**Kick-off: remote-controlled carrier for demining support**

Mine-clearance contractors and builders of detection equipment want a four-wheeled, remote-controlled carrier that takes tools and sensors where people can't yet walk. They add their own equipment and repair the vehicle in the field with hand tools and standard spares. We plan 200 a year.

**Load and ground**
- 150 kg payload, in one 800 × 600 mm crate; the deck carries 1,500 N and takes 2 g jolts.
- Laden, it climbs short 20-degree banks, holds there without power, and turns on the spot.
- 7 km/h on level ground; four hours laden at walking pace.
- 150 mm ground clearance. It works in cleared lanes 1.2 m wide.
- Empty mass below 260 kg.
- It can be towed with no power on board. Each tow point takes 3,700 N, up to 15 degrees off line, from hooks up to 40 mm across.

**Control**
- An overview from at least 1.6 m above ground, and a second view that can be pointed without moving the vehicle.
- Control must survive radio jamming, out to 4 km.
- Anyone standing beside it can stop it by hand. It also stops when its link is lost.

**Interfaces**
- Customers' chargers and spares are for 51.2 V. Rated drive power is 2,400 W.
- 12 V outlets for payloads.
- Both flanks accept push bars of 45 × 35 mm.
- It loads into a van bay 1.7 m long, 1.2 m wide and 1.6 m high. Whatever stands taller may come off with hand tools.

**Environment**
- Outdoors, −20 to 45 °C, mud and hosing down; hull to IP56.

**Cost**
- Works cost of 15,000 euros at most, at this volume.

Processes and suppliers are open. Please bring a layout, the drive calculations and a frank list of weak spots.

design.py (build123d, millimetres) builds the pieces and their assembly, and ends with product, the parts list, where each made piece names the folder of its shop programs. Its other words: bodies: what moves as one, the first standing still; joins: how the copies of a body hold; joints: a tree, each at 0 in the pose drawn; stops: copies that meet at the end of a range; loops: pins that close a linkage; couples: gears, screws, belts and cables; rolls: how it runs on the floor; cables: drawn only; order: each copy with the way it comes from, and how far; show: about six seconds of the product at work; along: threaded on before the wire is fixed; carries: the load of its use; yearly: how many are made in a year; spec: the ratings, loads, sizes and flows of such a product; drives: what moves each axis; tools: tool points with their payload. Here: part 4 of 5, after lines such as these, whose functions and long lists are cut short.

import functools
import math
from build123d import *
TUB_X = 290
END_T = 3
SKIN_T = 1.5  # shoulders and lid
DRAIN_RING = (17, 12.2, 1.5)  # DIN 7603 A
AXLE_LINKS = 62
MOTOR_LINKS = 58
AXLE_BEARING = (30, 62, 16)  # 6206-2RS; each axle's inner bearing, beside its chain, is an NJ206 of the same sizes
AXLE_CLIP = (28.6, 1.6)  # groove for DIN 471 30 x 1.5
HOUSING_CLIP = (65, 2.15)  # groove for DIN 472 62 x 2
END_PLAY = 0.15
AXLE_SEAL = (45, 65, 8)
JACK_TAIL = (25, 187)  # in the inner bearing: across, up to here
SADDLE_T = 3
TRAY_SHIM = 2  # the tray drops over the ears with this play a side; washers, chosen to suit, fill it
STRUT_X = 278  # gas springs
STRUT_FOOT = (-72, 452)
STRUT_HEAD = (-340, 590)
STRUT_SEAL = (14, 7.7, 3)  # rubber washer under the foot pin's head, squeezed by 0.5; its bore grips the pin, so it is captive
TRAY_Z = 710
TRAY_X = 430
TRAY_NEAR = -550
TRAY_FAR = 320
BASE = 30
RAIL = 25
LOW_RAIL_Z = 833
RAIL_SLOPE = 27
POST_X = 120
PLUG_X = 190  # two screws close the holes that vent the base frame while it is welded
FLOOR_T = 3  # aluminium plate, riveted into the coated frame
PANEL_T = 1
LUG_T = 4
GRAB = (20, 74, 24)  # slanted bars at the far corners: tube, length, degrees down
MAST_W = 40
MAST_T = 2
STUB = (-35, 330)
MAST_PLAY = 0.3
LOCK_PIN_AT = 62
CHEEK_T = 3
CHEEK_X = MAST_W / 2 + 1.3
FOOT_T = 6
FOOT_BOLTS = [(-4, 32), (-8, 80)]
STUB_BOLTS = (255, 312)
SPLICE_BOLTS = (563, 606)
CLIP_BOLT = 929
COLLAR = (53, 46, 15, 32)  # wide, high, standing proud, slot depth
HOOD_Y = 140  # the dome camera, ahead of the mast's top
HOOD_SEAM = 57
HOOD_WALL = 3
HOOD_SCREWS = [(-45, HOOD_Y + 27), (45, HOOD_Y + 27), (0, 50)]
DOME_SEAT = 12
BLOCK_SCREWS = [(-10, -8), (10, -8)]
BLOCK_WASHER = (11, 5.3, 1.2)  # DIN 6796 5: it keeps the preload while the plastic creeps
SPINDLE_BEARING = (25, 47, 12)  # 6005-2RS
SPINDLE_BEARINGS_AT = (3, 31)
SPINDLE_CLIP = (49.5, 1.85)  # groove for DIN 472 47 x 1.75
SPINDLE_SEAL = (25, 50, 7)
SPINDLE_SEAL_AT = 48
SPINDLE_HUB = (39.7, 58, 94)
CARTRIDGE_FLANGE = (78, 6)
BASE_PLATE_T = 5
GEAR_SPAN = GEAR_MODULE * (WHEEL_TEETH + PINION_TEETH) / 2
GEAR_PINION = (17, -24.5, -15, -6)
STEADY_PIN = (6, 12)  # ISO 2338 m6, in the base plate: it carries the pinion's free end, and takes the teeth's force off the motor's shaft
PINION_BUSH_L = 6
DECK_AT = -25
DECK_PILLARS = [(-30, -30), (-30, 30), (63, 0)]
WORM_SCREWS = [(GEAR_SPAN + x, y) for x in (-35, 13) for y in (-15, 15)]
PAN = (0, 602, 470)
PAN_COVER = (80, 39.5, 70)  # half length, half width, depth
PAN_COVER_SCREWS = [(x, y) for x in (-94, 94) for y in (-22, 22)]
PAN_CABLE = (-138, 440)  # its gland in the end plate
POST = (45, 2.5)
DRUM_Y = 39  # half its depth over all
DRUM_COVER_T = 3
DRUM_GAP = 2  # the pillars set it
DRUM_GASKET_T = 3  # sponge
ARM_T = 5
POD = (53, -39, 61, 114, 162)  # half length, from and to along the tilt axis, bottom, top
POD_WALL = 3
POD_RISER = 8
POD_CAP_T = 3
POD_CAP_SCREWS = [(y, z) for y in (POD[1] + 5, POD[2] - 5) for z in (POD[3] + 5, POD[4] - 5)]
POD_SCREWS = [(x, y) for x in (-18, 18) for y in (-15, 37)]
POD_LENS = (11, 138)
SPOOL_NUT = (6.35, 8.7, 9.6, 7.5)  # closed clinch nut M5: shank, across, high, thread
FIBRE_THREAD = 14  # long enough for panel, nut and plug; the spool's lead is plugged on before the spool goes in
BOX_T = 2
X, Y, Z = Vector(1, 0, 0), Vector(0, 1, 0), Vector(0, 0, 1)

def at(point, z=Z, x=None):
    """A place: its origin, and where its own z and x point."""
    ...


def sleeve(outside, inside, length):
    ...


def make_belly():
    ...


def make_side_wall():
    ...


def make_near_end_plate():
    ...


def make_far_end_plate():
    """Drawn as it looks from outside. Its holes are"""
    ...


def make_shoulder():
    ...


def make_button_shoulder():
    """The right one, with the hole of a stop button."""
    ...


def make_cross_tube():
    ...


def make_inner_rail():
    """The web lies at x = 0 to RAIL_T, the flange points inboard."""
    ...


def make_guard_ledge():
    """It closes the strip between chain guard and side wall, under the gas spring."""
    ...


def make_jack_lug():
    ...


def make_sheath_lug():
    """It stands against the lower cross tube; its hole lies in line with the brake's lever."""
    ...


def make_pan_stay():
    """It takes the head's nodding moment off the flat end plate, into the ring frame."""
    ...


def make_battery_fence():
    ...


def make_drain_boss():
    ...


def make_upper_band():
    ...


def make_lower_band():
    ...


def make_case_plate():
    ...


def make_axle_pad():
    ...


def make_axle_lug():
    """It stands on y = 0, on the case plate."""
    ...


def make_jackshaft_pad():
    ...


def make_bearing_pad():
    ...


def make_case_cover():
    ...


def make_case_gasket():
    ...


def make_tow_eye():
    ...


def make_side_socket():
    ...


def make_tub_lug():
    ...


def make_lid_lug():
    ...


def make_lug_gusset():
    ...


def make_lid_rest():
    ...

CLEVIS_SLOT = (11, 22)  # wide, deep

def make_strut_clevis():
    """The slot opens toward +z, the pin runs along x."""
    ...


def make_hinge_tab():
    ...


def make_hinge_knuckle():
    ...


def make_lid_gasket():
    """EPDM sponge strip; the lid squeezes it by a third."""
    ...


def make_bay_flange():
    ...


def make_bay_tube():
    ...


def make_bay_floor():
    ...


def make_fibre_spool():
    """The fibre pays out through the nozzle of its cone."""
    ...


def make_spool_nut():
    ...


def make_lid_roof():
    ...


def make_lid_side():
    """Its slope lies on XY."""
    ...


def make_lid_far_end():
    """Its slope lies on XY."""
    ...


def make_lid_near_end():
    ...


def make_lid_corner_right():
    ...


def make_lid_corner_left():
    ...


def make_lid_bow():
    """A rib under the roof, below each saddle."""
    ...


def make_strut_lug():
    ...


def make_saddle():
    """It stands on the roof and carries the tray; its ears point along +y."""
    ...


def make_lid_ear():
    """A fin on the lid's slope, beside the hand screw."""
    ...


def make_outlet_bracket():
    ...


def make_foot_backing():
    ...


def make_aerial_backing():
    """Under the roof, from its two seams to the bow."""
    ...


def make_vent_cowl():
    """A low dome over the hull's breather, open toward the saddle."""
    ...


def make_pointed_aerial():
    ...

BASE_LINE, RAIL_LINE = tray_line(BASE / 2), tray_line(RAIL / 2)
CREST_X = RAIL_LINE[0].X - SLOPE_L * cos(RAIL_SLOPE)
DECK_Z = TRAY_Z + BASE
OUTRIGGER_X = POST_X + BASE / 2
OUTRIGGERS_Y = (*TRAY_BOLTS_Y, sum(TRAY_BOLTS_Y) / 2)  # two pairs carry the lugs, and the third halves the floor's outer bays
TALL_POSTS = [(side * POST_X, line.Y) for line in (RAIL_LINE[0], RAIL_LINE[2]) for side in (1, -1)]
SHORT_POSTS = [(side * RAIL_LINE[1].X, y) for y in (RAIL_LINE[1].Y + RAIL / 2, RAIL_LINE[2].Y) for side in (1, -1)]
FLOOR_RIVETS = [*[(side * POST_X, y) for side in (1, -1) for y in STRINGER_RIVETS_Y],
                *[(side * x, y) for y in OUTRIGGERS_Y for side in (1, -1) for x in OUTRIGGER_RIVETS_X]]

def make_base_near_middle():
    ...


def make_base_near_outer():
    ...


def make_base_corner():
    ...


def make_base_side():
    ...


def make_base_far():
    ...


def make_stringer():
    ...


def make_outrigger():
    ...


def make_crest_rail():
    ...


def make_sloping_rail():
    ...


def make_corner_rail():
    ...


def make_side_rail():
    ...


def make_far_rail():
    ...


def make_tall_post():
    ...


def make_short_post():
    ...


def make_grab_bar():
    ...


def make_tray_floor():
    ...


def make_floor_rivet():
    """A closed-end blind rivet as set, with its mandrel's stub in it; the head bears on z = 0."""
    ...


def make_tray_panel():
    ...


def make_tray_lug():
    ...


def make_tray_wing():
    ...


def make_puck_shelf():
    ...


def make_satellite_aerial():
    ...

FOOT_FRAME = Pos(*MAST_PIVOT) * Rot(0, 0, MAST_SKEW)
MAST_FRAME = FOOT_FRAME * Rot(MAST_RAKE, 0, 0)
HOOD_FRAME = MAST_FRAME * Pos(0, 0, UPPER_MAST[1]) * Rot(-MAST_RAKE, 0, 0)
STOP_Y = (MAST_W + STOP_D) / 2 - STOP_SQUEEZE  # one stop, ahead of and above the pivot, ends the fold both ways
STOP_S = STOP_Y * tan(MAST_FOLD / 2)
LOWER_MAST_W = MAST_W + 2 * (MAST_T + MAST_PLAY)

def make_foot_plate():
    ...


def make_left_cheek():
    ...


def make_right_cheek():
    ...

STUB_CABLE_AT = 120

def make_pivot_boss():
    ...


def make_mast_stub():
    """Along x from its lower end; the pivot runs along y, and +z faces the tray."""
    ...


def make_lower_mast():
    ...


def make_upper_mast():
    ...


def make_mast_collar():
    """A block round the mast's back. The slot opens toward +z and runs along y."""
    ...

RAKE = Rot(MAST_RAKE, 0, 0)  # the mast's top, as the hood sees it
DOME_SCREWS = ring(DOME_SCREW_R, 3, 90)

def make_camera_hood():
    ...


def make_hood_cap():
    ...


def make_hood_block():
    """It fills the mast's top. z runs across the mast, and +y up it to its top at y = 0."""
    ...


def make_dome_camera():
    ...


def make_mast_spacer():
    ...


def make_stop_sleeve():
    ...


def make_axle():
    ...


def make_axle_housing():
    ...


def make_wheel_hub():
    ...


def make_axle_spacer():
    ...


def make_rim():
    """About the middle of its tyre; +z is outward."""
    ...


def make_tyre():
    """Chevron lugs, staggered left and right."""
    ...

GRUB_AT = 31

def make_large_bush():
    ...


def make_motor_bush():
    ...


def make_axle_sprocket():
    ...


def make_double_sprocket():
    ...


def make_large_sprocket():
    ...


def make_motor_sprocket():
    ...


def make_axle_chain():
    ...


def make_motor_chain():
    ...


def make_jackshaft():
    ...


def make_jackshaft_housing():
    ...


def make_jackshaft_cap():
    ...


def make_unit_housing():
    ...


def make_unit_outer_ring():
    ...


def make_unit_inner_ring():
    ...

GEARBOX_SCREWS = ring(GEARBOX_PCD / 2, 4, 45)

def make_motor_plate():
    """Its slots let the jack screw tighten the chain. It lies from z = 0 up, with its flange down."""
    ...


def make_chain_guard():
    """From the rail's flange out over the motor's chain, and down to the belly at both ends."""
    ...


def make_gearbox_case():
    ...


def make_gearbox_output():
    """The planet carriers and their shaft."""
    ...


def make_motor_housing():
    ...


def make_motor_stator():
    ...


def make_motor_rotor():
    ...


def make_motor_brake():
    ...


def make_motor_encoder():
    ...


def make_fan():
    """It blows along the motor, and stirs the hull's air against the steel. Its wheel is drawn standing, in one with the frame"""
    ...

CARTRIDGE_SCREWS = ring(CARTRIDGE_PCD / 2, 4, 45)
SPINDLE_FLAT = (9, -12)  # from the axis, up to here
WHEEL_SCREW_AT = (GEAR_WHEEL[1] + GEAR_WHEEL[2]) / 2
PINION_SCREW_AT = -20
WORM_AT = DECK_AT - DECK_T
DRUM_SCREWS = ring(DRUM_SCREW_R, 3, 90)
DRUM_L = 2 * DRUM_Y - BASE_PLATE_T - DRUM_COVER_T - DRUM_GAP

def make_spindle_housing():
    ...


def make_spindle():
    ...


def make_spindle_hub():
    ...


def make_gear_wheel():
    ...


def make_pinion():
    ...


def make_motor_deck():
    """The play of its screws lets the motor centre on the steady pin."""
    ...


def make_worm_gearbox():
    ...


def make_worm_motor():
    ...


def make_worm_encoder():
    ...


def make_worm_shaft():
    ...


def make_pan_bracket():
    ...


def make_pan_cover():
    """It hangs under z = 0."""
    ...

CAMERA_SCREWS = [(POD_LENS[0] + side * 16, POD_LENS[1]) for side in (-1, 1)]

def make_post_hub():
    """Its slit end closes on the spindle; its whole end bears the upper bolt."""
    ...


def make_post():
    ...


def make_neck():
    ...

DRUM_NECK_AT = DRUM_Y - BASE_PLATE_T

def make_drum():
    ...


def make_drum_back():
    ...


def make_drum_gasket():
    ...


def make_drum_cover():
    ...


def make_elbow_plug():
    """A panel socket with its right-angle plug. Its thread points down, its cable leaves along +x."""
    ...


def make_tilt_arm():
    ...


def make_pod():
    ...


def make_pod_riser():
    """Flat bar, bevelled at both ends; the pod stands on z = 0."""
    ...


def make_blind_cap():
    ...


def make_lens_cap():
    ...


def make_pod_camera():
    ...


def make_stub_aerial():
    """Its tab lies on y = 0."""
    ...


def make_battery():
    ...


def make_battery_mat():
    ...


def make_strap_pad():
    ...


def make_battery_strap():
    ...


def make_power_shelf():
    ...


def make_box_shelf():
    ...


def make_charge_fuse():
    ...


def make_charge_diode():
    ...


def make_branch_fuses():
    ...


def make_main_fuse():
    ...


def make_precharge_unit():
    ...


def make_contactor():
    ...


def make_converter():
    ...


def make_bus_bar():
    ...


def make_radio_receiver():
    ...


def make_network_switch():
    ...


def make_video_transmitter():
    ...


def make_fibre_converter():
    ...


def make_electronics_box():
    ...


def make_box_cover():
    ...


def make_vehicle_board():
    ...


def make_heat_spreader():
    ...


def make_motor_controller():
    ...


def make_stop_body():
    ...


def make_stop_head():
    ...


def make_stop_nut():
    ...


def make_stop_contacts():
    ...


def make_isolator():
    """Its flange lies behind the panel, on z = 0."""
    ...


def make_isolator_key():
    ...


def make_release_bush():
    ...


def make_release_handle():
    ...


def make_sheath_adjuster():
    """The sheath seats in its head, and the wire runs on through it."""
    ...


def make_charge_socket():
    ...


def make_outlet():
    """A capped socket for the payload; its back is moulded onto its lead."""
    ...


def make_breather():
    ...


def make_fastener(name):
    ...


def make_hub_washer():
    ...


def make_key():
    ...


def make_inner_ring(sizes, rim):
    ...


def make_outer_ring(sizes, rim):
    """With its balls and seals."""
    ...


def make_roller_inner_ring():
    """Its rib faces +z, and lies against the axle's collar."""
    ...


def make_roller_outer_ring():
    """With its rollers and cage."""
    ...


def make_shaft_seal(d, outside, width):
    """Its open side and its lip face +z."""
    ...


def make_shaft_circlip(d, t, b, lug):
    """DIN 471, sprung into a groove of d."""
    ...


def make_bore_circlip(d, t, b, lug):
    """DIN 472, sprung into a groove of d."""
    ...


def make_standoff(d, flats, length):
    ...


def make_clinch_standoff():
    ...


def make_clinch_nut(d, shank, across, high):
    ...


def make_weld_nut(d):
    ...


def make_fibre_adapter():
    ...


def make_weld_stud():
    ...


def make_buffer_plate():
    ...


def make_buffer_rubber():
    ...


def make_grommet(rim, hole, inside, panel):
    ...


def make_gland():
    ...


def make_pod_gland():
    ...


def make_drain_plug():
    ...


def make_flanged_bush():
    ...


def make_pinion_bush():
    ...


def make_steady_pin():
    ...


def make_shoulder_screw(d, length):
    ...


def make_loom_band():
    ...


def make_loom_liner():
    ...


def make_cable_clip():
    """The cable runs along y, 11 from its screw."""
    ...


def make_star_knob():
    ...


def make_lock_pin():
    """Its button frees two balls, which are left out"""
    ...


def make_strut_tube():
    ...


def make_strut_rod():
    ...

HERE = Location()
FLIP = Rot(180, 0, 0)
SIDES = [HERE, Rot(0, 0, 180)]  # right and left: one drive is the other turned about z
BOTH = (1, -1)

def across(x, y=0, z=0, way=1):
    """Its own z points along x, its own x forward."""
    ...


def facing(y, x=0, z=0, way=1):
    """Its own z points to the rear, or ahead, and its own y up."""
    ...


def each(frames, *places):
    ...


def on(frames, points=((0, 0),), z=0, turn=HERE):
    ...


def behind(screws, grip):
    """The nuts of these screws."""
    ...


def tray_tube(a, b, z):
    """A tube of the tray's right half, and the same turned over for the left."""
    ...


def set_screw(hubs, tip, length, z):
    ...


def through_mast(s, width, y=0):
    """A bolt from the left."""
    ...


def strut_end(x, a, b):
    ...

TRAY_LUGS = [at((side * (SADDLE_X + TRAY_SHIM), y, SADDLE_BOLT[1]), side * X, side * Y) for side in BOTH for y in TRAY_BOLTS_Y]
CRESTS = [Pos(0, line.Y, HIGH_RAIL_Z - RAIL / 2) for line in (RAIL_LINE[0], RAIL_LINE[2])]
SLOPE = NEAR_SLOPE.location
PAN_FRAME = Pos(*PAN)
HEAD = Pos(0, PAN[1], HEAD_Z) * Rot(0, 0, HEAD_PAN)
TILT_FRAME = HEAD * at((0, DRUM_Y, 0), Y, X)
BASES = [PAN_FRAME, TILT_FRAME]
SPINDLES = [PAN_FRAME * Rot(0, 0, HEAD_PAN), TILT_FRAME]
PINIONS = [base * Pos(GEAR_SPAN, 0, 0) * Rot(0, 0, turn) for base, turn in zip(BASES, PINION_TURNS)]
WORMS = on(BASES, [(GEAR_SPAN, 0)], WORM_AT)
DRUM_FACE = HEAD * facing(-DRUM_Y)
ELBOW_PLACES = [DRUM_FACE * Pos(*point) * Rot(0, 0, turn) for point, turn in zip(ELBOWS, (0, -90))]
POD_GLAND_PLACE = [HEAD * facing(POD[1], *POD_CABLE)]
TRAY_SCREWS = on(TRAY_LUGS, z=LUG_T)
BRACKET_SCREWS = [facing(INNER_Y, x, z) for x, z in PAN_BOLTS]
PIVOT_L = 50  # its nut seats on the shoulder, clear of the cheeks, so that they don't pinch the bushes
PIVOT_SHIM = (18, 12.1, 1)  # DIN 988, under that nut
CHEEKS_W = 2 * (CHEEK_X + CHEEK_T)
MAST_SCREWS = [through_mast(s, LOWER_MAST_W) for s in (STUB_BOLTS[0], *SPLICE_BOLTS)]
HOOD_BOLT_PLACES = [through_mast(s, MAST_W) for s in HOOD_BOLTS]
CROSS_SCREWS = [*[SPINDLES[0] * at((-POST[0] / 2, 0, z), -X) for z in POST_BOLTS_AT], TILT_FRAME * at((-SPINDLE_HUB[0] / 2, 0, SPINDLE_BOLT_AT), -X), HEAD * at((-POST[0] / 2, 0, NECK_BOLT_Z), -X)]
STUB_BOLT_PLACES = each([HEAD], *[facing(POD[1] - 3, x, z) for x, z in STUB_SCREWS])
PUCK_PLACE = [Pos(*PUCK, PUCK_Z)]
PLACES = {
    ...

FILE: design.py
    "Gas spring rod": [strut_end(side * STRUT_X, STRUT_FOOT, STRUT_HEAD) for side in BOTH],
    "Gas spring tube": [strut_end(side * STRUT_X, STRUT_HEAD, STRUT_FOOT) for side in BOTH],
    "Strut seal": [across(side * TUB_X, *STRUT_FOOT, side) for side in BOTH],
    "Strut foot pin": [across(side * (STRUT_X - CLEVIS_SLOT[0] / 2), *STRUT_FOOT, side) for side in BOTH],
    "Strut head pin": [across(side * (STRUT_X + 6), *STRUT_HEAD, -side) for side in BOTH],
    # tray
    "Base near middle": [Pos(BASE / 2 - POST_X, BASE_LINE[0].Y, TRAY_Z + BASE / 2)],
    "Base near outer": tray_tube((POST_X + BASE / 2, BASE_LINE[0].Y), BASE_LINE[0], TRAY_Z + BASE / 2),
    "Base corner": tray_tube(*BASE_LINE[:2], TRAY_Z + BASE / 2),
    "Base side": tray_tube(*BASE_LINE[1:], TRAY_Z + BASE / 2),
    "Base far": [at(BASE_LINE[2] + Z * (TRAY_Z + BASE / 2), Z, -X)],
    "Stringer": [at((side * POST_X, TRAY_NEAR, TRAY_Z + BASE / 2), Z, Y) for side in BOTH],
    "Outrigger": [at((side * OUTRIGGER_X, y, TRAY_Z + BASE / 2), Z, side * X) for y in OUTRIGGERS_Y for side in BOTH],
    "Tray floor": [Pos(0, 0, DECK_Z)],
    "Floor rivet": on([HERE], FLOOR_RIVETS, DECK_Z + FLOOR_T),
    "Tall post": [at((x, y, DECK_Z), Y, Z) for x, y in TALL_POSTS],
    "Short post": [at((x, y, DECK_Z), Y, Z) for x, y in SHORT_POSTS],
    "Crest rail": each(CRESTS, facing(0, -CREST_X)),
    "Sloping rail": each(each(CRESTS, *SIDES), facing(0, CREST_X) * Rot(0, 0, -RAIL_SLOPE)),
    "Corner rail": tray_tube(*RAIL_LINE[:2], LOW_RAIL_Z - RAIL / 2),
    "Side rail": tray_tube(*RAIL_LINE[1:], LOW_RAIL_Z - RAIL / 2),
    "Far rail": tray_tube(RAIL_LINE[2], RAIL_LINE[2] - X, LOW_RAIL_Z - RAIL / 2),
    "Tray panel": [facing(TRAY_FAR + PANEL_T)],
    "Tray lug": TRAY_LUGS,
    "Tray wing": each([Pos(0, BASE_LINE[2].Y, 0)], *each(SIDES, facing(LUG_T / 2))),
    "Grab bar": each([Pos(0, BASE_LINE[2].Y, TRAY_Z + BASE / 2)], *each(SIDES, facing(0, TRAY_X) * Rot(0, 0, -GRAB[2]))),
    "Puck shelf": on(PUCK_PLACE, z=-END_T),
    "Satellite aerial": PUCK_PLACE,
    "Tray bolt": TRAY_SCREWS,
    "Plug screw": [facing(TRAY_NEAR, side * PLUG_X, TRAY_Z + BASE / 2) for side in BOTH],
    "Tray shim": on(TRAY_LUGS, z=-TRAY_SHIM),
    "Tray nut": behind(TRAY_SCREWS, LUG_T + TRAY_SHIM + SADDLE_T),
    # mast
    "Foot plate": [SLOPE],
    "Left cheek": [FOOT_FRAME * across(-CHEEK_X - CHEEK_T)],
    "Right cheek": [FOOT_FRAME * across(CHEEK_X)],
    "Foot screw, thread lock": on([SLOPE], FOOT_BOLTS, FOOT_T),
    "Mast stub": [MAST_FRAME * at((0, 0, STUB[0]), Y, Z)],
    "Pivot boss": [MAST_FRAME * across(-MAST_W / 2)],
    "Pivot bush": [MAST_FRAME * across(side * MAST_W / 2, way=side) for side in BOTH],
    "Pivot bolt": on([through_mast(0, CHEEKS_W)], z=-PIVOT_L),
    "Pivot shim": behind([through_mast(0, CHEEKS_W)], PIVOT_L - PIVOT_SHIM[2]),
    "Pivot nut": behind([through_mast(0, CHEEKS_W)], PIVOT_L),
    "Stop sleeve": [through_mast(STOP_S, 2 * CHEEK_X, STOP_Y) * FLIP],
    "Stop bolt": [through_mast(STOP_S, CHEEKS_W, STOP_Y)],
    "Stop nut": behind([through_mast(STOP_S, CHEEKS_W, STOP_Y)], CHEEKS_W),
    "Lock pin": [through_mast(LOCK_PIN_AT, CHEEKS_W)],
    "Mast grommet": [MAST_FRAME * at((0, MAST_W / 2, STUB_CABLE_AT), Y, X)],
    "Lower mast": [MAST_FRAME],
    "Upper mast": [MAST_FRAME],
    "Mast collar": [MAST_FRAME * at((0, COLLAR[3] - LOWER_MAST_W / 2, STUB_BOLTS[1]), Y, X)],
    "Collar bolt": [through_mast(STUB_BOLTS[1], COLLAR[0])],
    "Mast spacer": [through_mast(s, MAST_W - 2 * MAST_T - MAST_PLAY) * FLIP for s in (*STUB_BOLTS, *SPLICE_BOLTS)],
    "Mast bolt": MAST_SCREWS,
    "Hood bolt": HOOD_BOLT_PLACES,
    "Cable clip": [through_mast(CLIP_BOLT, MAST_W - 2 * MAST_T) * FLIP * Rot(0, 0, 90)],
    "Clip bolt": [through_mast(CLIP_BOLT, MAST_W)],
    "Mast nut": [*behind(MAST_SCREWS, LOWER_MAST_W), *behind([through_mast(STUB_BOLTS[1], COLLAR[0])], COLLAR[0]), *behind(HOOD_BOLT_PLACES, MAST_W), *behind([through_mast(CLIP_BOLT, MAST_W)], MAST_T + 2.4)],
    "Camera hood": [HOOD_FRAME],
    "Dome camera": on([HOOD_FRAME], [(0, HOOD_Y)]),
    "Dome screw": on([HOOD_FRAME * Pos(0, HOOD_Y, 0)], DOME_SCREWS, DOME_SEAT + 3),
    "Hood block": [HOOD_FRAME * RAKE * across(0)],
    "Block washer": on([HOOD_FRAME * RAKE], BLOCK_SCREWS, HOOD_WALL),
    "Block screw": on([HOOD_FRAME * RAKE], BLOCK_SCREWS, HOOD_WALL + BLOCK_WASHER[2]),
    "Hood cap": [HOOD_FRAME],
    "Hood screw": on([HOOD_FRAME], HOOD_SCREWS, HOOD_SEAM - HOOD_WALL, FLIP),
    # pan and tilt units
    "Spindle": SPINDLES,
    "Spindle housing": BASES,
    "Spindle housing screw": on(BASES, CARTRIDGE_SCREWS, CARTRIDGE_FLANGE[1]),
    "Spindle bearing inner ring": each(SPINDLES, *[Pos(0, 0, z) for z in SPINDLE_BEARINGS_AT]),
    "Spindle bearing outer ring": each(BASES, *[Pos(0, 0, z) for z in SPINDLE_BEARINGS_AT]),
    "Spindle circlip": on(BASES, z=SPINDLE_BEARINGS_AT[1] + SPINDLE_BEARING[2] + END_PLAY),
    "Spindle seal": on(BASES, z=SPINDLE_SEAL_AT + SPINDLE_SEAL[2], turn=FLIP),
    "Spindle hub": SPINDLES[1:],
    "Gear wheel": SPINDLES,
    "Gear wheel screw": set_screw(SPINDLES, SPINDLE_FLAT[0], 8, WHEEL_SCREW_AT),
    "Pinion": PINIONS,
    "Pinion screw": set_screw(PINIONS, 3, 5, PINION_SCREW_AT),
    "Pinion bush": on(PINIONS, z=GEAR_PINION[3] - PINION_BUSH_L),
    "Steady pin": on(BASES, [(GEAR_SPAN, 0)], -STEADY_PIN[1]),
    "Deck pillar": on(BASES, DECK_PILLARS, -BASE_PLATE_T, FLIP),
    "Motor deck": on(BASES, z=WORM_AT),
    "Deck screw": on(BASES, DECK_PILLARS, WORM_AT, FLIP),
    "Worm gearbox": WORMS,
    "Worm motor": WORMS,
    "Worm encoder": WORMS,
    "Worm shaft": on(PINIONS, z=WORM_AT),
    "Worm screw": on(BASES, WORM_SCREWS, DECK_AT),
    "Pan bracket": [HERE],
    "Bracket bolt": BRACKET_SCREWS,
    "Bracket nut": behind(BRACKET_SCREWS, END_T + BASE_PLATE_T),
    "Pan cover": on([PAN_FRAME], z=-BASE_PLATE_T),
    "Pan cover screw": on([PAN_FRAME], PAN_COVER_SCREWS, -BASE_PLATE_T - SKIN_T, FLIP),
    "Cover grommet": [across(-PAN_COVER[0], PAN[1], PAN_CABLE[1], -1)],
    # head
    "Post hub": SPINDLES[:1],
    "Post": on(SPINDLES[:1], z=SPINDLE_HUB[1]),
    "Post bolt": CROSS_SCREWS[:2],
    "Arm bolt": CROSS_SCREWS[2:3],
    "Neck bolt": CROSS_SCREWS[3:],
    "Cross nut": [behind([screw], grip)[0] for screw, grip in zip(CROSS_SCREWS, (POST[0], POST[0], SPINDLE_HUB[0], POST[0]))],
    "Neck": [HEAD],
    "Drum": [HEAD * facing(DRUM_NECK_AT)],
    "Drum back": [TILT_FRAME],
    "Drum pillar": on([TILT_FRAME], DRUM_SCREWS, -BASE_PLATE_T, FLIP),
    "Drum gasket": on([DRUM_FACE], z=-DRUM_COVER_T - DRUM_GASKET_T),
    "Drum cover": on([DRUM_FACE], z=-DRUM_COVER_T),
    "Drum screw": on([TILT_FRAME], DRUM_SCREWS, -2 * DRUM_Y, FLIP),
    "Elbow plug": ELBOW_PLACES,
    "Elbow nut": behind(ELBOW_PLACES, DRUM_COVER_T),
    "Tilt arm": [HEAD],
    "Pod": [HEAD],
    "Pod riser": on([HEAD], z=POD[3]),
    "Pod screw": on([HEAD], POD_SCREWS, POD[3] - POD_RISER - ARM_T, FLIP),
    "Pod gland": POD_GLAND_PLACE,
    "Pod gland nut": behind(POD_GLAND_PLACE, POD_WALL),
    "Lens cap": [HEAD * across(-POD[0] - POD_CAP_T)],
    "Blind cap": [HEAD * across(POD[0])],
    "Cap screw": each([HEAD], *[across(side * (POD[0] + POD_CAP_T), y, z, side) for side in BOTH for y, z in POD_CAP_SCREWS]),
    "Pod camera": [HEAD * across(-POD[0], *POD_LENS, -1)],
    "Camera screw": each([HEAD], *[across(-POD[0] - POD_CAP_T, y, z, -1) for y, z in CAMERA_SCREWS]),
    "Video transmitter": [HEAD * across(POD[0], *POD_LENS)],
    "Transmitter screw": each([HEAD], *[across(POD[0] + POD_CAP_T, y, z) for y, z in CAMERA_SCREWS]),
    "Stub aerial": [HEAD * Pos(0, POD[1], 0)],
    "Stub bolt": STUB_BOLT_PLACES,
    "Stub nut": behind(STUB_BOLT_PLACES, 3 + POD_WALL),
}

# Every screw and set screw that goes into metal without a lock nut is set with medium thread lock, which also seals it; only those at the hood and the board go in dry.
FASTENERS = {
    "ISO4017 M14x30": ["Bearing unit bolt"],
    "ISO4017 M12x16": ["Wheel bolt"],
    "ISO4017 M12x25": ["Tow bolt"],
    "ISO4017 M10x20": ["Tray bolt", "Housing screw"],
    "ISO4017 M10x25": ["Plate bolt"],
    "ISO4017 M8x20": ["Bracket bolt"],
    "ISO4017 M8x40": ["Jack screw", "Tension screw"],
    "ISO4762 M8x16": ["Jackshaft housing screw"],
    "ISO4762 M8x65": ["Stop bolt"],
    "ISO4762 M8x90": ["Hinge pin"],
    "ISO4762 M6x12": ["Loom screw, thread lock"],
    "ISO4762 M6x16": ["Gearbox screw", "Clip bolt"],
    "ISO4762 M6x50": ["Hood bolt", "Arm bolt"],
    "ISO4762 M6x55": ["Mast bolt", "Post bolt", "Neck bolt"],
    "ISO4762 M6x65": ["Collar bolt"],
    "ISO4762 M5x12": ["Spindle housing screw", "Spool bolt"],
    "ISO4762 M4x20": ["Pod screw"],
    "ISO4762 M4x30": ["Fan screw"],
    "ISO7380 M8x16": ["Foot screw, thread lock"],
    "ISO7380 M6x12": ["Strap screw, thread lock", "Shelf screw, thread lock"],
    "ISO7380 M5x8": ["Case screw, thread lock"],
    "ISO7380 M5x10": ["Drum screw"],
    "ISO7380 M5x12": ["Block screw"],
    "ISO7380 M5x16": ["Bay bolt", "Isolator bolt"],
    "ISO7380 M5x20": ["Aerial bolt"],
    "ISO7380 M4x6": ["Pan cover screw"],
    "ISO7380 M4x8": ["Power unit screw, thread lock", "Box screw", "Deck screw", "Worm screw"],
    "ISO7380 M4x10": ["Cap screw"],
    "ISO7380 M4x12": ["Stub bolt"],
    "ISO7380 M3x8": ["Board screw", "Radio screw", "Camera screw", "Transmitter screw"],
    "ISO4026 M6x5": ["Bearing unit grub"],
    "ISO4026 M4x8": ["Gear wheel screw"],
    "ISO4026 M4x5": ["Pinion screw"],
    "TAPPING 3.5x13": ["Cowl screw", "Dome screw", "Hood screw", "Plug screw"],
    "ISO10511 M16x1.5": ["Hub nut"],
    "ISO10511 M12": ["Tow nut"],
    "ISO10511 M10": ["Plate nut", "Pivot nut"],
    "ISO10511 M8": ["Hinge nut", "Bracket nut", "Stop nut"],
    "ISO10511 M6": ["Mast nut", "Cross nut"],
    "ISO10511 M5": ["Controller nut", "Isolator nut", "Aerial nut", "Bay nut"],
    "ISO10511 M4": ["Buffer nut", "Stub nut"],
    "ISO4035 M20x1.5": ["Outlet nut"],
    "ISO4035 M16x1.5": ["Gland nut"],
    "ISO4035 M12x1.5": ["Breather nut", "Elbow nut", "Lid socket nut"],
    "ISO4035 M8": ["Jack nut", "Tension nut", "Pod gland nut"],
    "ISO4035 M8x0.75": ["Adapter nut"],
    "ISO4035 M6": ["Adjuster nut"],
    "ISO7089 M10": ["Plate washer", "Housing washer", "Tray shim"],
    "ISO7089 M5": ["Case washer"],
}
STANDARD = {name: size for size, names in FASTENERS.items() for name in names}


def copies(name, piece=None):
    return [place * (piece or make_fastener(STANDARD[name])) for place in PLACES[name]]


if __name__ == "__main__":
    assembly = Compound(children=[
        *copies("Belly", make_belly()),  # Belly
        *copies("Side wall", make_side_wall()),  # Side wall
        *copies("Near end plate", make_near_end_plate()),  # Near end plate
        *copies("Far end plate", make_far_end_plate()),  # Far end plate
        *copies("Button shoulder", make_button_shoulder()),  # Button shoulder
        *copies("Shoulder", make_shoulder()),  # Shoulder
        *copies("Cross tube", make_cross_tube()),  # Cross tube
        *copies("Inner rail", make_inner_rail()),  # Inner rail
        *copies("Rail nut", make_weld_nut(6)),  # Rail nut
        *copies("Guard ledge", make_guard_ledge()),  # Guard ledge
        *copies("Jack lug", make_jack_lug()),  # Jack lug
        *copies("Sheath lug", make_sheath_lug()),  # Sheath lug
        *copies("Pan stay", make_pan_stay()),  # Pan stay
        *copies("Battery fence", make_battery_fence()),  # Battery fence
        *copies("Drain boss", make_drain_boss()),  # Drain boss
        *copies("Drain ring", sleeve(*DRAIN_RING)),  # Drain ring
        *copies("Drain plug", make_drain_plug()),  # Drain plug
        *copies("Upper band", make_upper_band()),  # Upper band
        *copies("Lower band", make_lower_band()),  # Lower band
        *copies("Case plate", make_case_plate()),  # Case plate
        *copies("Axle pad", make_axle_pad()),  # Axle pad
        *copies("Axle lug", make_axle_lug()),  # Axle lug
        *copies("Jackshaft pad", make_jackshaft_pad()),  # Jackshaft pad
        *copies("Bearing pad", make_bearing_pad()),  # Bearing pad
        *copies("Case gasket", make_case_gasket()),  # Case gasket
        *copies("Case washer"),  # Case washer
        *copies("Case cover", make_case_cover()),  # Case cover
        *copies("Case screw, thread lock"),  # Case screw, thread lock
        *copies("Tow eye", make_tow_eye()),  # Tow eye
        *copies("Tow bolt"),  # Tow bolt
        *copies("Tow nut"),  # Tow nut
        *copies("Side socket", make_side_socket()),  # Side socket
        *copies("Tub lug", make_tub_lug()),  # Tub lug
        *copies("Lug gusset", make_lug_gusset()),  # Lug gusset
        *copies("Lid rest", make_lid_rest()),  # Lid rest
        *copies("Strut clevis", make_strut_clevis()),  # Strut clevis
        *copies("Hinge tab", make_hinge_tab()),  # Hinge tab
        *copies("Hinge knuckle", make_hinge_knuckle()),  # Hinge knuckle
        *copies("Hinge pin"),  # Hinge pin
        *copies("Hinge nut"),  # Hinge nut
        *copies("Lid gasket", make_lid_gasket()),  # Lid gasket
        *copies("Bay flange", make_bay_flange()),  # Bay flange
        *copies("Bay tube", make_bay_tube()),  # Bay tube
        *copies("Bay floor", make_bay_floor()),  # Bay floor
        *copies("Bay bolt"),  # Bay bolt
        *copies("Bay nut"),  # Bay nut
        *copies("Fibre adapter", make_fibre_adapter()),  # Fibre adapter
        *copies("Adapter nut"),  # Adapter nut
        *copies("Fibre spool", make_fibre_spool()),  # Fibre spool

        *copies("Spool nut", make_spool_nut()),  # Spool nut
        *copies("Spool bolt"),  # Spool bolt
        *copies("Axle", make_axle()),  # Axle
        *copies("Axle housing", make_axle_housing()),  # Axle housing
        *copies("Housing screw"),  # Housing screw
        *copies("Housing washer"),  # Housing washer
        *copies("Tension screw"),  # Tension screw
        *copies("Tension nut"),  # Tension nut
        *copies("Roller bearing inner ring", make_roller_inner_ring()),  # Roller bearing inner ring
        *copies("Roller bearing outer ring", make_roller_outer_ring()),  # Roller bearing outer ring
        *copies("Axle bearing inner ring", make_inner_ring(AXLE_BEARING, 40.2)),  # Axle bearing inner ring
        *copies("Axle bearing outer ring", make_outer_ring(AXLE_BEARING, 40.2)),  # Axle bearing outer ring
        *copies("Housing circlip", make_bore_circlip(HOUSING_CLIP[0], 2, 5.5, 7.3)),  # Housing circlip
        *copies("Axle seal", make_shaft_seal(*AXLE_SEAL)),  # Axle seal
        *copies("Axle spacer", make_axle_spacer()),  # Axle spacer
        *copies("Sprocket key", make_key()),  # Sprocket key
        *copies("Axle sprocket", make_axle_sprocket()),  # Axle sprocket
        *copies("Axle circlip", make_shaft_circlip(AXLE_CLIP[0], 1.5, 3.5, 5)),  # Axle circlip
        *copies("Hub key", make_key()),  # Hub key
        *copies("Wheel hub", make_wheel_hub()),  # Wheel hub
        *copies("Hub washer", make_hub_washer()),  # Hub washer
        *copies("Hub nut"),  # Hub nut
        *copies("Rim", make_rim()),  # Rim
        *copies("Tyre", make_tyre()),  # Tyre
        *copies("Wheel bolt"),  # Wheel bolt
        *copies("Jackshaft", make_jackshaft()),  # Jackshaft
        *copies("Bearing unit housing", make_unit_housing()),  # Bearing unit housing
        *copies("Bearing unit outer ring", make_unit_outer_ring()),  # Bearing unit outer ring
        *copies("Bearing unit inner ring", make_unit_inner_ring()),  # Bearing unit inner ring
        *copies("Bearing unit bolt"),  # Bearing unit bolt
        *copies("Bearing unit grub"),  # Bearing unit grub
        *copies("Jackshaft key", make_key()),  # Jackshaft key
        *copies("Large sprocket", make_large_sprocket()),  # Large sprocket
        *copies("Large bush", make_large_bush()),  # Large bush
        *copies("Jackshaft housing", make_jackshaft_housing()),  # Jackshaft housing
        *copies("Jackshaft housing screw"),  # Jackshaft housing screw
        *copies("Jackshaft bearing inner ring", make_inner_ring(AXLE_BEARING, 40.2)),  # Jackshaft bearing inner ring
        *copies("Jackshaft bearing outer ring", make_outer_ring(AXLE_BEARING, 40.2)),  # Jackshaft bearing outer ring
        *copies("Jackshaft housing circlip", make_bore_circlip(HOUSING_CLIP[0], 2, 5.5, 7.3)),  # Jackshaft housing circlip
        *copies("Jackshaft cap", make_jackshaft_cap()),  # Jackshaft cap
        *copies("Double sprocket", make_double_sprocket()),  # Double sprocket
        *copies("Jackshaft circlip", make_shaft_circlip(AXLE_CLIP[0], 1.5, 3.5, 5)),  # Jackshaft circlip
        *copies("Axle chain", make_axle_chain()),  # Axle chain
        *copies("Gearbox case", make_gearbox_case()),  # Gearbox case
        *copies("Gearbox output", make_gearbox_output()),  # Gearbox output
        *copies("Motor housing", make_motor_housing()),  # Motor housing
        *copies("Motor stator", make_motor_stator()),  # Motor stator
        *copies("Motor rotor", make_motor_rotor()),  # Motor rotor
        *copies("Motor brake", make_motor_brake()),  # Motor brake
        *copies("Motor encoder", make_motor_encoder()),  # Motor encoder
        *copies("Motor plate", make_motor_plate()),  # Motor plate
        *copies("Gearbox screw"),  # Gearbox screw
        *copies("Motor key", make_key()),  # Motor key
        *copies("Motor sprocket", make_motor_sprocket()),  # Motor sprocket
        *copies("Motor bush", make_motor_bush()),  # Motor bush
        *copies("Plate washer"),  # Plate washer
        *copies("Plate bolt"),  # Plate bolt
        *copies("Plate nut"),  # Plate nut
        *copies("Jack screw"),  # Jack screw
        *copies("Jack nut"),  # Jack nut
        *copies("Motor chain", make_motor_chain()),  # Motor chain
        *copies("Fan", make_fan()),  # Fan
        *copies("Fan screw"),  # Fan screw
        *copies("Chain guard", make_chain_guard()),  # Chain guard
        *copies("Loom band", make_loom_band()),  # Loom band
        *copies("Loom liner", make_loom_liner()),  # Loom liner
        *copies("Loom screw, thread lock"),  # Loom screw, thread lock
        *copies("Battery mat", make_battery_mat()),  # Battery mat
        *copies("Battery", make_battery()),  # Battery
        *copies("Strap pad", make_strap_pad()),  # Strap pad
        *copies("Battery strap", make_battery_strap()),  # Battery strap
        *copies("Strap screw, thread lock"),  # Strap screw, thread lock
        *copies("Power shelf", make_power_shelf()),  # Power shelf
        *copies("Box shelf", make_box_shelf()),  # Box shelf
        *copies("Shelf screw, thread lock"),  # Shelf screw, thread lock
        *copies("Charge fuse", make_charge_fuse()),  # Charge fuse
        *copies("Charge diode", make_charge_diode()),  # Charge diode
        *copies("Main fuse", make_main_fuse()),  # Main fuse
        *copies("Precharge unit", make_precharge_unit()),  # Precharge unit
        *copies("Contactor", make_contactor()),  # Contactor
        *copies("Branch fuses", make_branch_fuses()),  # Branch fuses
        *copies("Converter", make_converter()),  # Converter
        *copies("Bus bar", make_bus_bar()),  # Bus bar
        *copies("Power unit screw, thread lock"),  # Power unit screw, thread lock
        *copies("Buffer plate", make_buffer_plate()),  # Buffer plate
        *copies("Buffer rubber", make_buffer_rubber()),  # Buffer rubber
        *copies("Buffer nut"),  # Buffer nut
        *copies("Electronics box", make_electronics_box()),  # Electronics box
        *copies("Box grommet", make_grommet(31, 25, 19, BOX_T)),  # Box grommet
        *copies("Board standoff", make_clinch_standoff()),  # Board standoff
        *copies("Vehicle board", make_vehicle_board()),  # Vehicle board
        *copies("Board screw"),  # Board screw
        *copies("Radio receiver", make_radio_receiver()),  # Radio receiver
        *copies("Network switch", make_network_switch()),  # Network switch
        *copies("Fibre converter", make_fibre_converter()),  # Fibre converter
        *copies("Radio nut", make_clinch_nut(3, 4.2, 6.3, 1.5)),  # Radio nut
        *copies("Radio screw"),  # Radio screw
        *copies("Box nut", make_clinch_nut(4, 5.4, 7.9, 2)),  # Box nut
        *copies("Box cover", make_box_cover()),  # Box cover
        *copies("Box screw"),  # Box screw
        *copies("Controller stud", make_weld_stud()),  # Controller stud
        *copies("Heat spreader", make_heat_spreader()),  # Heat spreader
        *copies("Motor controller", make_motor_controller()),  # Motor controller
        *copies("Controller nut"),  # Controller nut
        *copies("Stop button body", make_stop_body()),  # Stop button body
        *copies("Stop button head", make_stop_head()),  # Stop button head
        *copies("Stop button nut", make_stop_nut()),  # Stop button nut
        *copies("Stop button contacts", make_stop_contacts()),  # Stop button contacts
        *copies("Isolator", make_isolator()),  # Isolator
        *copies("Isolator key", make_isolator_key()),  # Isolator key
        *copies("Isolator bolt"),  # Isolator bolt
        *copies("Isolator nut"),  # Isolator nut
        *copies("Charge socket", make_charge_socket()),  # Charge socket
        *copies("Release bush", make_release_bush()),  # Release bush
        *copies("Release handle", make_release_handle()),  # Release handle
        *copies("Sheath adjuster", make_sheath_adjuster()),  # Sheath adjuster
        *copies("Adjuster nut"),  # Adjuster nut
        *copies("Gland", make_gland()),  # Gland
        *copies("Gland nut"),  # Gland nut
        *copies("Lid roof", make_lid_roof()),  # Lid roof
        *copies("Lid side", make_lid_side()),  # Lid side
        *copies("Lid near end", make_lid_near_end()),  # Lid near end
        *copies("Lid far end", make_lid_far_end()),  # Lid far end
        *copies("Lid corner right", make_lid_corner_right()),  # Lid corner right
        *copies("Lid corner left", make_lid_corner_left()),  # Lid corner left
        *copies("Lid bow", make_lid_bow()),  # Lid bow
        *copies("Strut lug", make_strut_lug()),  # Strut lug
        *copies("Saddle", make_saddle()),  # Saddle
        *copies("Lid ear", make_lid_ear()),  # Lid ear
        *copies("Lid lug", make_lid_lug()),  # Lid lug
        *copies("Hand screw", make_star_knob()),  # Hand screw
        *copies("Outlet bracket", make_outlet_bracket()),  # Outlet bracket
        *copies("Outlet", make_outlet()),  # Outlet
        *copies("Outlet nut"),  # Outlet nut
        *copies("Lid socket", make_elbow_plug()),  # Lid socket
        *copies("Lid socket nut"),  # Lid socket nut
        *copies("Foot backing", make_foot_backing()),  # Foot backing
        *copies("Aerial backing", make_aerial_backing()),  # Aerial backing
        *copies("Breather", make_breather()),  # Breather
        *copies("Breather nut"),  # Breather nut
        *copies("Vent cowl", make_vent_cowl()),  # Vent cowl
        *copies("Cowl screw"),  # Cowl screw
        *copies("Pointed aerial", make_pointed_aerial()),  # Pointed aerial
        *copies("Aerial bolt"),  # Aerial bolt
        *copies("Aerial nut"),  # Aerial nut
        *copies("Gas spring rod", make_strut_rod()),  # Gas spring rod
        *copies("Gas spring tube", make_strut_tube()),  # Gas spring tube
        *copies("Strut seal", sleeve(*STRUT_SEAL)),  # Strut seal
        *copies("Strut foot pin", make_shoulder_screw(8, 20)),  # Strut foot pin
        *copies("Strut head pin", make_shoulder_screw(8, 12)),  # Strut head pin
        *copies("Base near middle", make_base_near_middle()),  # Base near middle
        *copies("Base near outer", make_base_near_outer()),  # Base near outer
        *copies("Base corner", make_base_corner()),  # Base corner
        *copies("Base side", make_base_side()),  # Base side
        *copies("Base far", make_base_far()),  # Base far
        *copies("Stringer", make_stringer()),  # Stringer
        *copies("Outrigger", make_outrigger()),  # Outrigger
        *copies("Tray floor", make_tray_floor()),  # Tray floor
        *copies("Floor rivet", make_floor_rivet()),  # Floor rivet
        *copies("Tall post", make_tall_post()),  # Tall post
        *copies("Short post", make_short_post()),  # Short post
        *copies("Crest rail", make_crest_rail()),  # Crest rail
        *copies("Sloping rail", make_sloping_rail()),  # Sloping rail
        *copies("Corner rail", make_corner_rail()),  # Corner rail
        *copies("Side rail", make_side_rail()),  # Side rail
        *copies("Far rail", make_far_rail()),  # Far rail
        *copies("Tray panel", make_tray_panel()),  # Tray panel
        *copies("Tray lug", make_tray_lug()),  # Tray lug
        *copies("Tray wing", make_tray_wing()),  # Tray wing
        *copies("Grab bar", make_grab_bar()),  # Grab bar
        *copies("Puck shelf", make_puck_shelf()),  # Puck shelf
        *copies("Satellite aerial", make_satellite_aerial()),  # Satellite aerial
        *copies("Tray bolt"),  # Tray bolt
        *copies("Plug screw"),  # Plug screw
        *copies("Tray shim"),  # Tray shim
        *copies("Tray nut", make_weld_nut(10)),  # Tray nut
        *copies("Foot plate", make_foot_plate()),  # Foot plate
        *copies("Left cheek", make_left_cheek()),  # Left cheek
        *copies("Right cheek", make_right_cheek()),  # Right cheek
        *copies("Foot screw, thread lock"),  # Foot screw, thread lock
        *copies("Mast stub", make_mast_stub()),  # Mast stub
        *copies("Pivot boss", make_pivot_boss()),  # Pivot boss
        *copies("Pivot bush", make_flanged_bush()),  # Pivot bush
        *copies("Pivot bolt", make_shoulder_screw(12, PIVOT_L)),  # Pivot bolt
        *copies("Pivot shim", sleeve(*PIVOT_SHIM)),  # Pivot shim
        *copies("Pivot nut"),  # Pivot nut
        *copies("Stop sleeve", make_stop_sleeve()),  # Stop sleeve
        *copies("Stop bolt"),  # Stop bolt
        *copies("Stop nut"),  # Stop nut
        *copies("Lock pin", make_lock_pin()),  # Lock pin
        *copies("Mast grommet", make_grommet(16, 12, 8, MAST_T)),  # Mast grommet
        *copies("Lower mast", make_lower_mast()),  # Lower mast
        *copies("Upper mast", make_upper_mast()),  # Upper mast
        *copies("Mast collar", make_mast_collar()),  # Mast collar
        *copies("Collar bolt"),  # Collar bolt
        *copies("Mast spacer", make_mast_spacer()),  # Mast spacer
        *copies("Mast bolt"),  # Mast bolt
        *copies("Hood bolt"),  # Hood bolt
        *copies("Cable clip", make_cable_clip()),  # Cable clip
        *copies("Clip bolt"),  # Clip bolt
        *copies("Mast nut"),  # Mast nut
        *copies("Camera hood", make_camera_hood()),  # Camera hood
        *copies("Dome camera", make_dome_camera()),  # Dome camera
        *copies("Dome screw"),  # Dome screw
        *copies("Hood block", make_hood_block()),  # Hood block
        *copies("Block washer", sleeve(*BLOCK_WASHER)),  # Block washer
        *copies("Block screw"),  # Block screw
        *copies("Hood cap", make_hood_cap()),  # Hood cap
        *copies("Hood screw"),  # Hood screw
        *copies("Spindle", make_spindle()),  # Spindle
        *copies("Spindle housing", make_spindle_housing()),  # Spindle housing
        *copies("Spindle housing screw"),  # Spindle housing screw
        *copies("Spindle bearing inner ring", make_inner_ring(SPINDLE_BEARING, 32)),  # Spindle bearing inner ring
        *copies("Spindle bearing outer ring", make_outer_ring(SPINDLE_BEARING, 32)),  # Spindle bearing outer ring
        *copies("Spindle circlip", make_bore_circlip(SPINDLE_CLIP[0], 1.75, 4.4, 6.4)),  # Spindle circlip
        *copies("Spindle seal", make_shaft_seal(*SPINDLE_SEAL)),  # Spindle seal
        *copies("Spindle hub", make_spindle_hub()),  # Spindle hub
        *copies("Gear wheel", make_gear_wheel()),  # Gear wheel
        *copies("Gear wheel screw"),  # Gear wheel screw
        *copies("Pinion", make_pinion()),  # Pinion
        *copies("Pinion screw"),  # Pinion screw
        *copies("Pinion bush", make_pinion_bush()),  # Pinion bush
        *copies("Steady pin", make_steady_pin()),  # Steady pin
        *copies("Deck pillar", make_standoff(4, 7, -DECK_AT - BASE_PLATE_T)),  # Deck pillar
        *copies("Motor deck", make_motor_deck()),  # Motor deck
        *copies("Deck screw"),  # Deck screw
        *copies("Worm gearbox", make_worm_gearbox()),  # Worm gearbox
        *copies("Worm motor", make_worm_motor()),  # Worm motor
        *copies("Worm encoder", make_worm_encoder()),  # Worm encoder
        *copies("Worm shaft", make_worm_shaft()),  # Worm shaft
        *copies("Worm screw"),  # Worm screw
        *copies("Pan bracket", make_pan_bracket()),  # Pan bracket
        *copies("Bracket bolt"),  # Bracket bolt
        *copies("Bracket nut"),  # Bracket nut
        *copies("Pan cover", make_pan_cover()),  # Pan cover
        *copies("Pan cover screw"),  # Pan cover screw
        *copies("Cover grommet", make_grommet(16, 12, 8, SKIN_T)),  # Cover grommet
        *copies("Post hub", make_post_hub()),  # Post hub
        *copies("Post", make_post()),  # Post
        *copies("Post bolt"),  # Post bolt
        *copies("Arm bolt"),  # Arm bolt
        *copies("Neck bolt"),  # Neck bolt
        *copies("Cross nut"),  # Cross nut
        *copies("Neck", make_neck()),  # Neck
        *copies("Drum", make_drum()),  # Drum
        *copies("Drum back", make_drum_back()),  # Drum back
        *copies("Drum pillar", make_standoff(5, 8, DRUM_L + DRUM_GAP)),  # Drum pillar
        *copies("Drum gasket", make_drum_gasket()),  # Drum gasket
        *copies("Drum cover", make_drum_cover()),  # Drum cover
        *copies("Drum screw"),  # Drum screw
        *copies("Elbow plug", make_elbow_plug()),  # Elbow plug
        *copies("Elbow nut"),  # Elbow nut
        *copies("Tilt arm", make_tilt_arm()),  # Tilt arm
        *copies("Pod", make_pod()),  # Pod
        *copies("Pod riser", make_pod_riser()),  # Pod riser
        *copies("Pod screw"),  # Pod screw
        *copies("Pod gland", make_pod_gland()),  # Pod gland
        *copies("Pod gland nut"),  # Pod gland nut
        *copies("Lens cap", make_lens_cap()),  # Lens cap
        *copies("Blind cap", make_blind_cap()),  # Blind cap
        *copies("Cap screw"),  # Cap screw
        *copies("Pod camera", make_pod_camera()),  # Pod camera
        *copies("Camera screw"),  # Camera screw
        *copies("Video transmitter", make_video_transmitter()),  # Video transmitter
        *copies("Transmitter screw"),  # Transmitter screw
        *copies("Stub aerial", make_stub_aerial()),  # Stub aerial
        *copies("Stub bolt"),  # Stub bolt
        *copies("Stub nut"),  # Stub nut
    ])

# ================================================================ product
def named(name, *numbers):
    """Copies by their numbers; all, if none is given."""
    return [f"{name}-{k}" for k in numbers or range(1, len(PLACES[name]) + 1)]


def every(*names):
    return [copy for name in names for copy in named(name)]


def nth(k, *names):
    return [f"{name}-{k}" for name in names]


def xyz(vector):
    return [round(v, 6) + 0.0 for v in Vector(vector)]


def spot(place, *point):
    return xyz((place * Pos(*point or (0, 0, 0))).position)


def way(place, own=Z):
    return xyz((place * Pos(own)).position - place.position)


def made(material, finish, *names):
    return {name: {"folder": name.lower().replace(" ", "_"), "material": material, "finish": finish} for name in names}


def bought(title, material, finish, grams, *threads, **more):
    return {"bought": title, "material": material, "finish": finish, "grams": grams, **({"threads": list(threads)} if threads else {}), **more}


def male(d, pitch, a, b):
    return {"male": True, "d": d, "pitch": pitch, "from": [0, 0, a], "to": [0, 0, b]}


def tapped(d, pitch, a, b):
    return {"male": False, "d": d, "pitch": pitch, "from": xyz(a), "to": xyz(b)}


GREEN, OLIVE, GREY_GREEN = "#3f5f2c paint", "#3f4a2a paint", "#59634d paint"
SHEET, STEEL, STRONG, ALLOY, ALUMINIUM = "steel DC01", "mild steel S235", "structural steel S355", "aluminium 5052-H32", "aluminium 6061-T6"
GEARMOTOR = "brushless motor 48 V 1.2 kW, 3.2 N m at 3600 rpm, 4000 rpm lightly loaded, with planetary gearbox 20:1, Hall encoder, thermistor and spring brake 5 N m with 48 V coil, varistor, hand release and release microswitch"
WORM = "worm gear motor 12 V 30 rpm, 1.8 N m, 58 x 40, shaft 8 mm, with absolute multi-turn magnetic encoder"
WHEEL = "wheel with chevron tyre 4.00-10, 450 x 120, 4 bolts on 100, 250 kg"
UNIT = "two-bolt flange bearing UCFL205 with grub screw"
STOP = "emergency stop button 22 mm, 40 mm head, twist release, 2 NC"
RELEASE = "pull handle M16 with twist lock and two Bowden cables, IP67"
BEARING = "ball bearing 6206-2RS, 30 x 62 x 16"
ROLLER_BEARING = "cylindrical roller bearing NJ206 C3, 30 x 62 x 16"
LARGE_SPROCKET = "sprocket 10B-1, 30 teeth, with taper bush 1610, bore 30, keyway 8"
MOTOR_SPROCKET = "sprocket 10B-1, 15 teeth, with taper bush 1210, bore 25, keyway 8"
STRUT = "gas spring with eyes 8/18, stroke 200, length 485, 300 N"
ISOLATOR_NAME = "battery isolator switch 80 V 200 A"
P_CLIP = "P-clip 18 mm, band 15 wide, rubber-lined steel, M6"
MOUNT = "rubber buffer mount 15 x 15 M4, two studs 10 mm"
BASE_TUBES = ("Base near middle", "Base near outer", "Base corner", "Base side", "Base far", "Stringer", "Outrigger")
RAIL_TUBES = ("Tall post", "Short post", "Crest rail", "Sloping rail", "Corner rail", "Side rail", "Far rail", "Grab bar")
TRAY_PIECES = (*BASE_TUBES, *RAIL_TUBES, "Tray floor", "Floor rivet", "Tray panel", "Tray lug", "Tray wing", "Puck shelf")
MOTOR_PIECES = ("Gearbox case", "Gearbox output", "Motor housing", "Motor stator", "Motor rotor", "Motor brake", "Motor encoder")
WORM_PIECES = ("Worm gearbox", "Worm motor", "Worm encoder", "Worm shaft")
UNIT_PIECES = ("Bearing unit housing", "Bearing unit outer ring", "Bearing unit inner ring")

PIECES = {
    **made(SHEET, GREEN, "Belly", "Side wall", "Shoulder", "Button shoulder", "Pan stay", "Battery fence", "Guard ledge", "Upper band", "Lower band", "Lid roof", "Lid side", "Lid near end", "Lid far end", "Lid corner right", "Lid corner left", "Tray panel"),
    **made(STEEL, GREEN, "Near end plate", "Far end plate", "Cross tube", "Inner rail", "Jack lug", "Sheath lug", "Drain boss", "Axle pad", "Axle lug", "Jackshaft pad", "Bearing pad", "Tub lug", "Lug gusset", "Lid rest", "Strut clevis", "Hinge tab", "Hinge knuckle",
           "Lid bow", "Strut lug", "Saddle", "Lid ear", "Lid lug", "Outlet bracket", "Foot backing", *BASE_TUBES, *RAIL_TUBES, "Tray lug", "Tray wing", "Puck shelf"),
    **made(STRONG, GREEN, "Case plate", "Tow eye", "Aerial backing", "Pan bracket"),
    **made(STEEL, "#62665f paint", "Side socket"),
    **made(STEEL, OLIVE, "Left cheek", "Right cheek", "Mast stub", "Pivot boss"),
    **made(STRONG, OLIVE, "Foot plate", "Lower mast", "Upper mast"),
    **made(STEEL, "zinc steel", "Motor plate", "Battery strap", "Axle spacer", "Mast spacer"),
    **made("alloy steel 42CrMo4", "blackened steel", "Axle", "Jackshaft"),
    **made("steel C45", "blackened steel", "Pinion"),
    **made("steel C45", "zinc steel", "Wheel hub"),
    **made("stainless steel 303", "stainless steel", "Spindle"),
    **made("brass C360", "brass", "Gear wheel"),
    **made(ALLOY, GREEN, "Case cover", "Bay flange", "Bay floor", "Pan cover", "Tray floor"),
    **made(ALLOY, GREY_GREEN, "Drum back", "Drum cover", "Tilt arm", "Lens cap", "Blind cap"),
    **made(ALLOY, "aluminium", "Chain guard", "Power shelf", "Box shelf", "Electronics box", "Box cover", "Heat spreader", "Motor deck"),
    **made(ALUMINIUM, "aluminium", "Axle housing", "Jackshaft housing", "Hood block", "Post hub"),
    **made(ALUMINIUM, "#1c2218 paint", "Bay tube"),
    **made(ALUMINIUM, OLIVE, "Mast collar", "Post"),
    **made(ALUMINIUM, GREY_GREEN, "Neck", "Drum", "Spindle hub", "Spindle housing", "Pod riser"),
    **made("rubber EPDM", "black rubber", "Battery mat", "Strap pad", "Stop sleeve"),
    **made("foam", "black foam", "Case gasket", "Drum gasket"),  # closed-cell EPDM
    **made("ASA", "#3f4a2a plastic", "Camera hood", "Hood cap"),
    **made("PA12", OLIVE, "Vent cowl"),
    **made("aluminium 6063-T6", GREY_GREEN, "Pod"),
    **made("FR4", "green", "Vehicle board"),
    **{name: {"bought": size, "finish": "zinc steel"} for name, size in STANDARD.items()},
    "Spool bolt": {"bought": STANDARD["Spool bolt"], "finish": "blackened steel"},
    "Rim": bought(WHEEL, "steel", "#8c9a84 paint", 2300),
    "Tyre": bought(WHEEL, "rubber", "#55504a rubber", 3500),
    **{f"{shaft} bearing {ring} ring": bought(BEARING, "bearing steel 100Cr6", "bright steel", grams) for shaft in ("Axle", "Jackshaft") for ring, grams in (("inner", 65), ("outer", 135))},
    "Roller bearing inner ring": bought(ROLLER_BEARING, "bearing steel 100Cr6", "bright steel", 55),
    "Roller bearing outer ring": bought(ROLLER_BEARING, "bearing steel 100Cr6", "bright steel", 150),
    "Spindle bearing inner ring": {"bought": "BEARING 6005"},
    "Spindle bearing outer ring": {"bought": "BEARING 6005"},
    "Bearing unit housing": bought(UNIT, "cast iron", "green paint", 430),
    "Bearing unit outer ring": bought(UNIT, "bearing steel 100Cr6 with rubber seals", "bright steel", 105),
    "Bearing unit inner ring": bought(UNIT, "bearing steel 100Cr6", "bright steel", 86, tapped(6, 1, (16.85, 0, GRUB_AT), (JACK_TAIL[0] / 2, 0, GRUB_AT))),
    **{name: bought("bore circlip DIN 472 62 x 2, groove 65 x 2.15", "spring steel", "blackened spring steel", 12, flexible=True) for name in ("Housing circlip", "Jackshaft housing circlip")},
    "Spindle circlip": bought("bore circlip DIN 472 47 x 1.75, groove 49.5 x 1.85", "spring steel", "blackened spring steel", 6.5, flexible=True),
    **{name: bought("shaft circlip DIN 471 30 x 1.5, groove 28.6 x 1.6", "spring steel", "blackened spring steel", 3.2, flexible=True) for name in ("Axle circlip", "Jackshaft circlip")},
    "Jackshaft cap": bought("sealing end cap 65 x 10, type VK, nbr on steel", "rubber", "black rubber", 30),
    "Axle seal": bought("rotary shaft seal 45 x 65 x 8, type A, nbr", "rubber", "black rubber", 28),
    "Spindle seal": bought("rotary shaft seal 25 x 50 x 7, type A, nbr", "rubber", "black rubber", 19),
    **{name: bought("parallel key DIN6885 A 8 x 7 x 32, steel C45", "steel C45", "bright steel", 13) for name in ("Sprocket key", "Hub key", "Jackshaft key", "Motor key")},
    "Hub washer": bought("hardened washer DIN 6340 M16, 45 x 6", "hardened steel", "zinc steel", 64),
    "Axle sprocket": bought("sprocket 10B-1, 15 teeth, bore 30 R7, keyway 8", "steel C45", "steel", 575),
    "Double sprocket": bought("sprocket for two chains 10B-1, 15 teeth, bore 30 R7, keyway 8", "steel C45", "steel", 680),
    "Large sprocket": bought(LARGE_SPROCKET, "steel C45", "steel", 1390),
    "Large bush": bought(LARGE_SPROCKET, "cast iron", "blackened steel", 310),
    "Motor sprocket": bought(MOTOR_SPROCKET, "steel C45", "steel", 280),
    "Motor bush": bought(MOTOR_SPROCKET, "cast iron", "blackened steel", 215),
    "Fan": bought("axial fan 120 x 25, 12 V 3 W, ball bearings, with two finger guards", "pbt", "black plastic", 160),
    "Axle chain": bought(f"roller chain 10B-1, simplex, {AXLE_LINKS} pitches", "steel", "grey steel", 935),
    "Motor chain": bought(f"roller chain 10B-1, simplex, {MOTOR_LINKS} pitches", "steel", "grey steel", 875),
    "Gearbox case": bought(GEARMOTOR, "steel", "black paint", 2600, *[tapped(6, 1, (x, y, 0), (x, y, -14)) for x, y in GEARBOX_SCREWS]),
    "Gearbox output": bought(GEARMOTOR, "steel", "steel", 1200),
    "Motor housing": bought(GEARMOTOR, "aluminium", "black paint", 1400),
    "Motor stator": bought(GEARMOTOR, "electrical steel and copper", "copper", 2200),
    "Motor rotor": bought(GEARMOTOR, "steel", "steel", 1300),
    "Motor brake": bought(GEARMOTOR, "steel", "zinc steel", 1400),
    "Motor encoder": bought(GEARMOTOR, "pa6", "black plastic", 80),
    "Worm gearbox": bought(WORM, "zinc alloy", "zinc alloy", 230, *[tapped(4, 0.7, (x - GEAR_SPAN, y, 0), (x - GEAR_SPAN, y, -6)) for x, y in WORM_SCREWS]),
    "Worm motor": bought(WORM, "nickel steel", "nickel", 160),
    "Worm encoder": bought(WORM, "pa6", "black plastic", 8),
    "Worm shaft": bought(WORM, "steel", "steel", 19),
    "Gas spring rod": bought(STRUT, "steel C35", "chrome", 115),
    "Gas spring tube": bought(STRUT, "mild steel S235", "black paint", 158),
    "Strut foot pin": bought("shoulder screw 8 x 20, M6, ISO 7379, 12.9", "alloy steel 12.9", "blackened steel", 15, male(6, 1, -2.6, -11)),
    "Strut head pin": bought("shoulder screw 8 x 12, M6, ISO 7379, 12.9", "alloy steel 12.9", "blackened steel", 12, male(6, 1, -2.6, -11)),
    "Strut seal": bought("rubber washer 7.7 x 14 x 3, EPDM", "rubber", "black rubber", 0.4, flexible=True),
    "Pivot bolt": bought("shoulder screw 12 x 50, M10, ISO 7379, stainless A2", "stainless steel 304", "stainless steel", 68, male(10, 1.5, -3.5, -16)),
    "Pivot shim": bought("shim washer DIN 988 12 x 18 x 1, stainless A2", "stainless steel 304", "stainless steel", 1.1),
    "Hand screw": bought("star knob 40, M8x20 stud with locking patch, DIN 6336", "pa6, glass-filled", "black plastic", 30, male(8, 1.25, 0, -20)),
    "Lock pin": bought("ball lock pin 5/16 x 2 inch, button handle, stainless", "stainless steel 304", "stainless steel", 40),
    "Rail nut": bought("hexagon weld nut DIN 929 M6", "mild steel S235", "steel", 3.2, tapped(6, 1, (0, 0, -0.7), (0, 0, 5))),
    "Tray nut": bought("hexagon weld nut DIN 929 M10", "mild steel S235", "steel", 9.6, tapped(10, 1.5, (0, 0, -1.15), (0, 0, 8))),
    "Floor rivet": bought("closed-end blind rivet ISO 15973 4.8 x 9.5, dome, aluminium, grip 3.5 to 5", "aluminium AlMg3.5", GREEN, 1.4, set=True),
    "Radio nut": {"bought": "CLINCH M3"},
    "Spool nut": bought("closed-end self-clinching nut M5", "zinc steel", "zinc steel", 3.4, tapped(5, 0.8, (0, 0, -1.4), (0, 0, SPOOL_NUT[3]))),
    "Fibre adapter": bought("fibre-optic bulkhead adapter FC, M8 x 0.75, long body, with O-ring, IP67", "brass", "nickel", 9, male(8, 0.75, 0, -FIBRE_THREAD)),
    "Loom band": bought(P_CLIP, "zinc steel", "zinc steel", 12.4),
    "Loom liner": bought(P_CLIP, "rubber", "black rubber", 2.5, flexible=True),
    "Mast grommet": bought("rubber grommet for a 12 mm hole, 12 x 8, 2 mm panel", "rubber", "black rubber", 0.9, flexible=True),
    "Pivot bush": bought("flanged plain bush 12 x 14 x 9, flange 20, plastic", "filled pa6 with solid lubricant", "dark grey plastic", 0.8),
    "Pinion bush": bought("plain bush 6 x 8 x 6, plastic", "filled pa6 with solid lubricant", "dark grey plastic", 0.2),
    "Steady pin": {"bought": "ISO2338 6x12", "finish": "stainless steel"},
    "Block washer": bought("conical spring washer DIN 6796 5, 11 x 1.2", "hardened steel", "zinc steel", 0.7),
    "Drain ring": bought("sealing ring DIN 7603 A 12 x 17 x 1.5, aluminium", "aluminium", "aluminium", 0.4),
    "Drain plug": bought("screw plug DIN908 M12x1.5, steel, hexagon socket 6", "mild steel S235", "zinc steel", 13, male(12, 1.5, 0, -12)),
    "Lid gasket": bought("self-adhesive EPDM sponge strip 12 x 6", "foam", "black foam", 38),
    "Cable clip": bought("nylon P-clip 8 mm, 12 wide, M6, black", "pa6", "black plastic", 1),
    "Gland": {"bought": "GLAND M16"},
    "Elbow plug": bought("panel socket M12 x 1.5 with right-angle plug, 12 poles, screened, IP67", "pa6", "#2f6fd0 plastic", 7, male(12, 1.5, 0, -9)),
    "Lid socket": bought("panel socket M12 x 1.5 with right-angle plug, 8 poles, screened, IP67", "pa6", "black plastic", 7, male(12, 1.5, 0, -9)),
    "Breather": bought("membrane breather vent M12 x 1.5, IP68", "pa6", "black plastic", 3, male(12, 1.5, 0, -10)),
    "Box grommet": bought("rubber grommet for a 25 mm hole, 25 x 19, 2 mm panel", "rubber", "black rubber", 3, flexible=True),
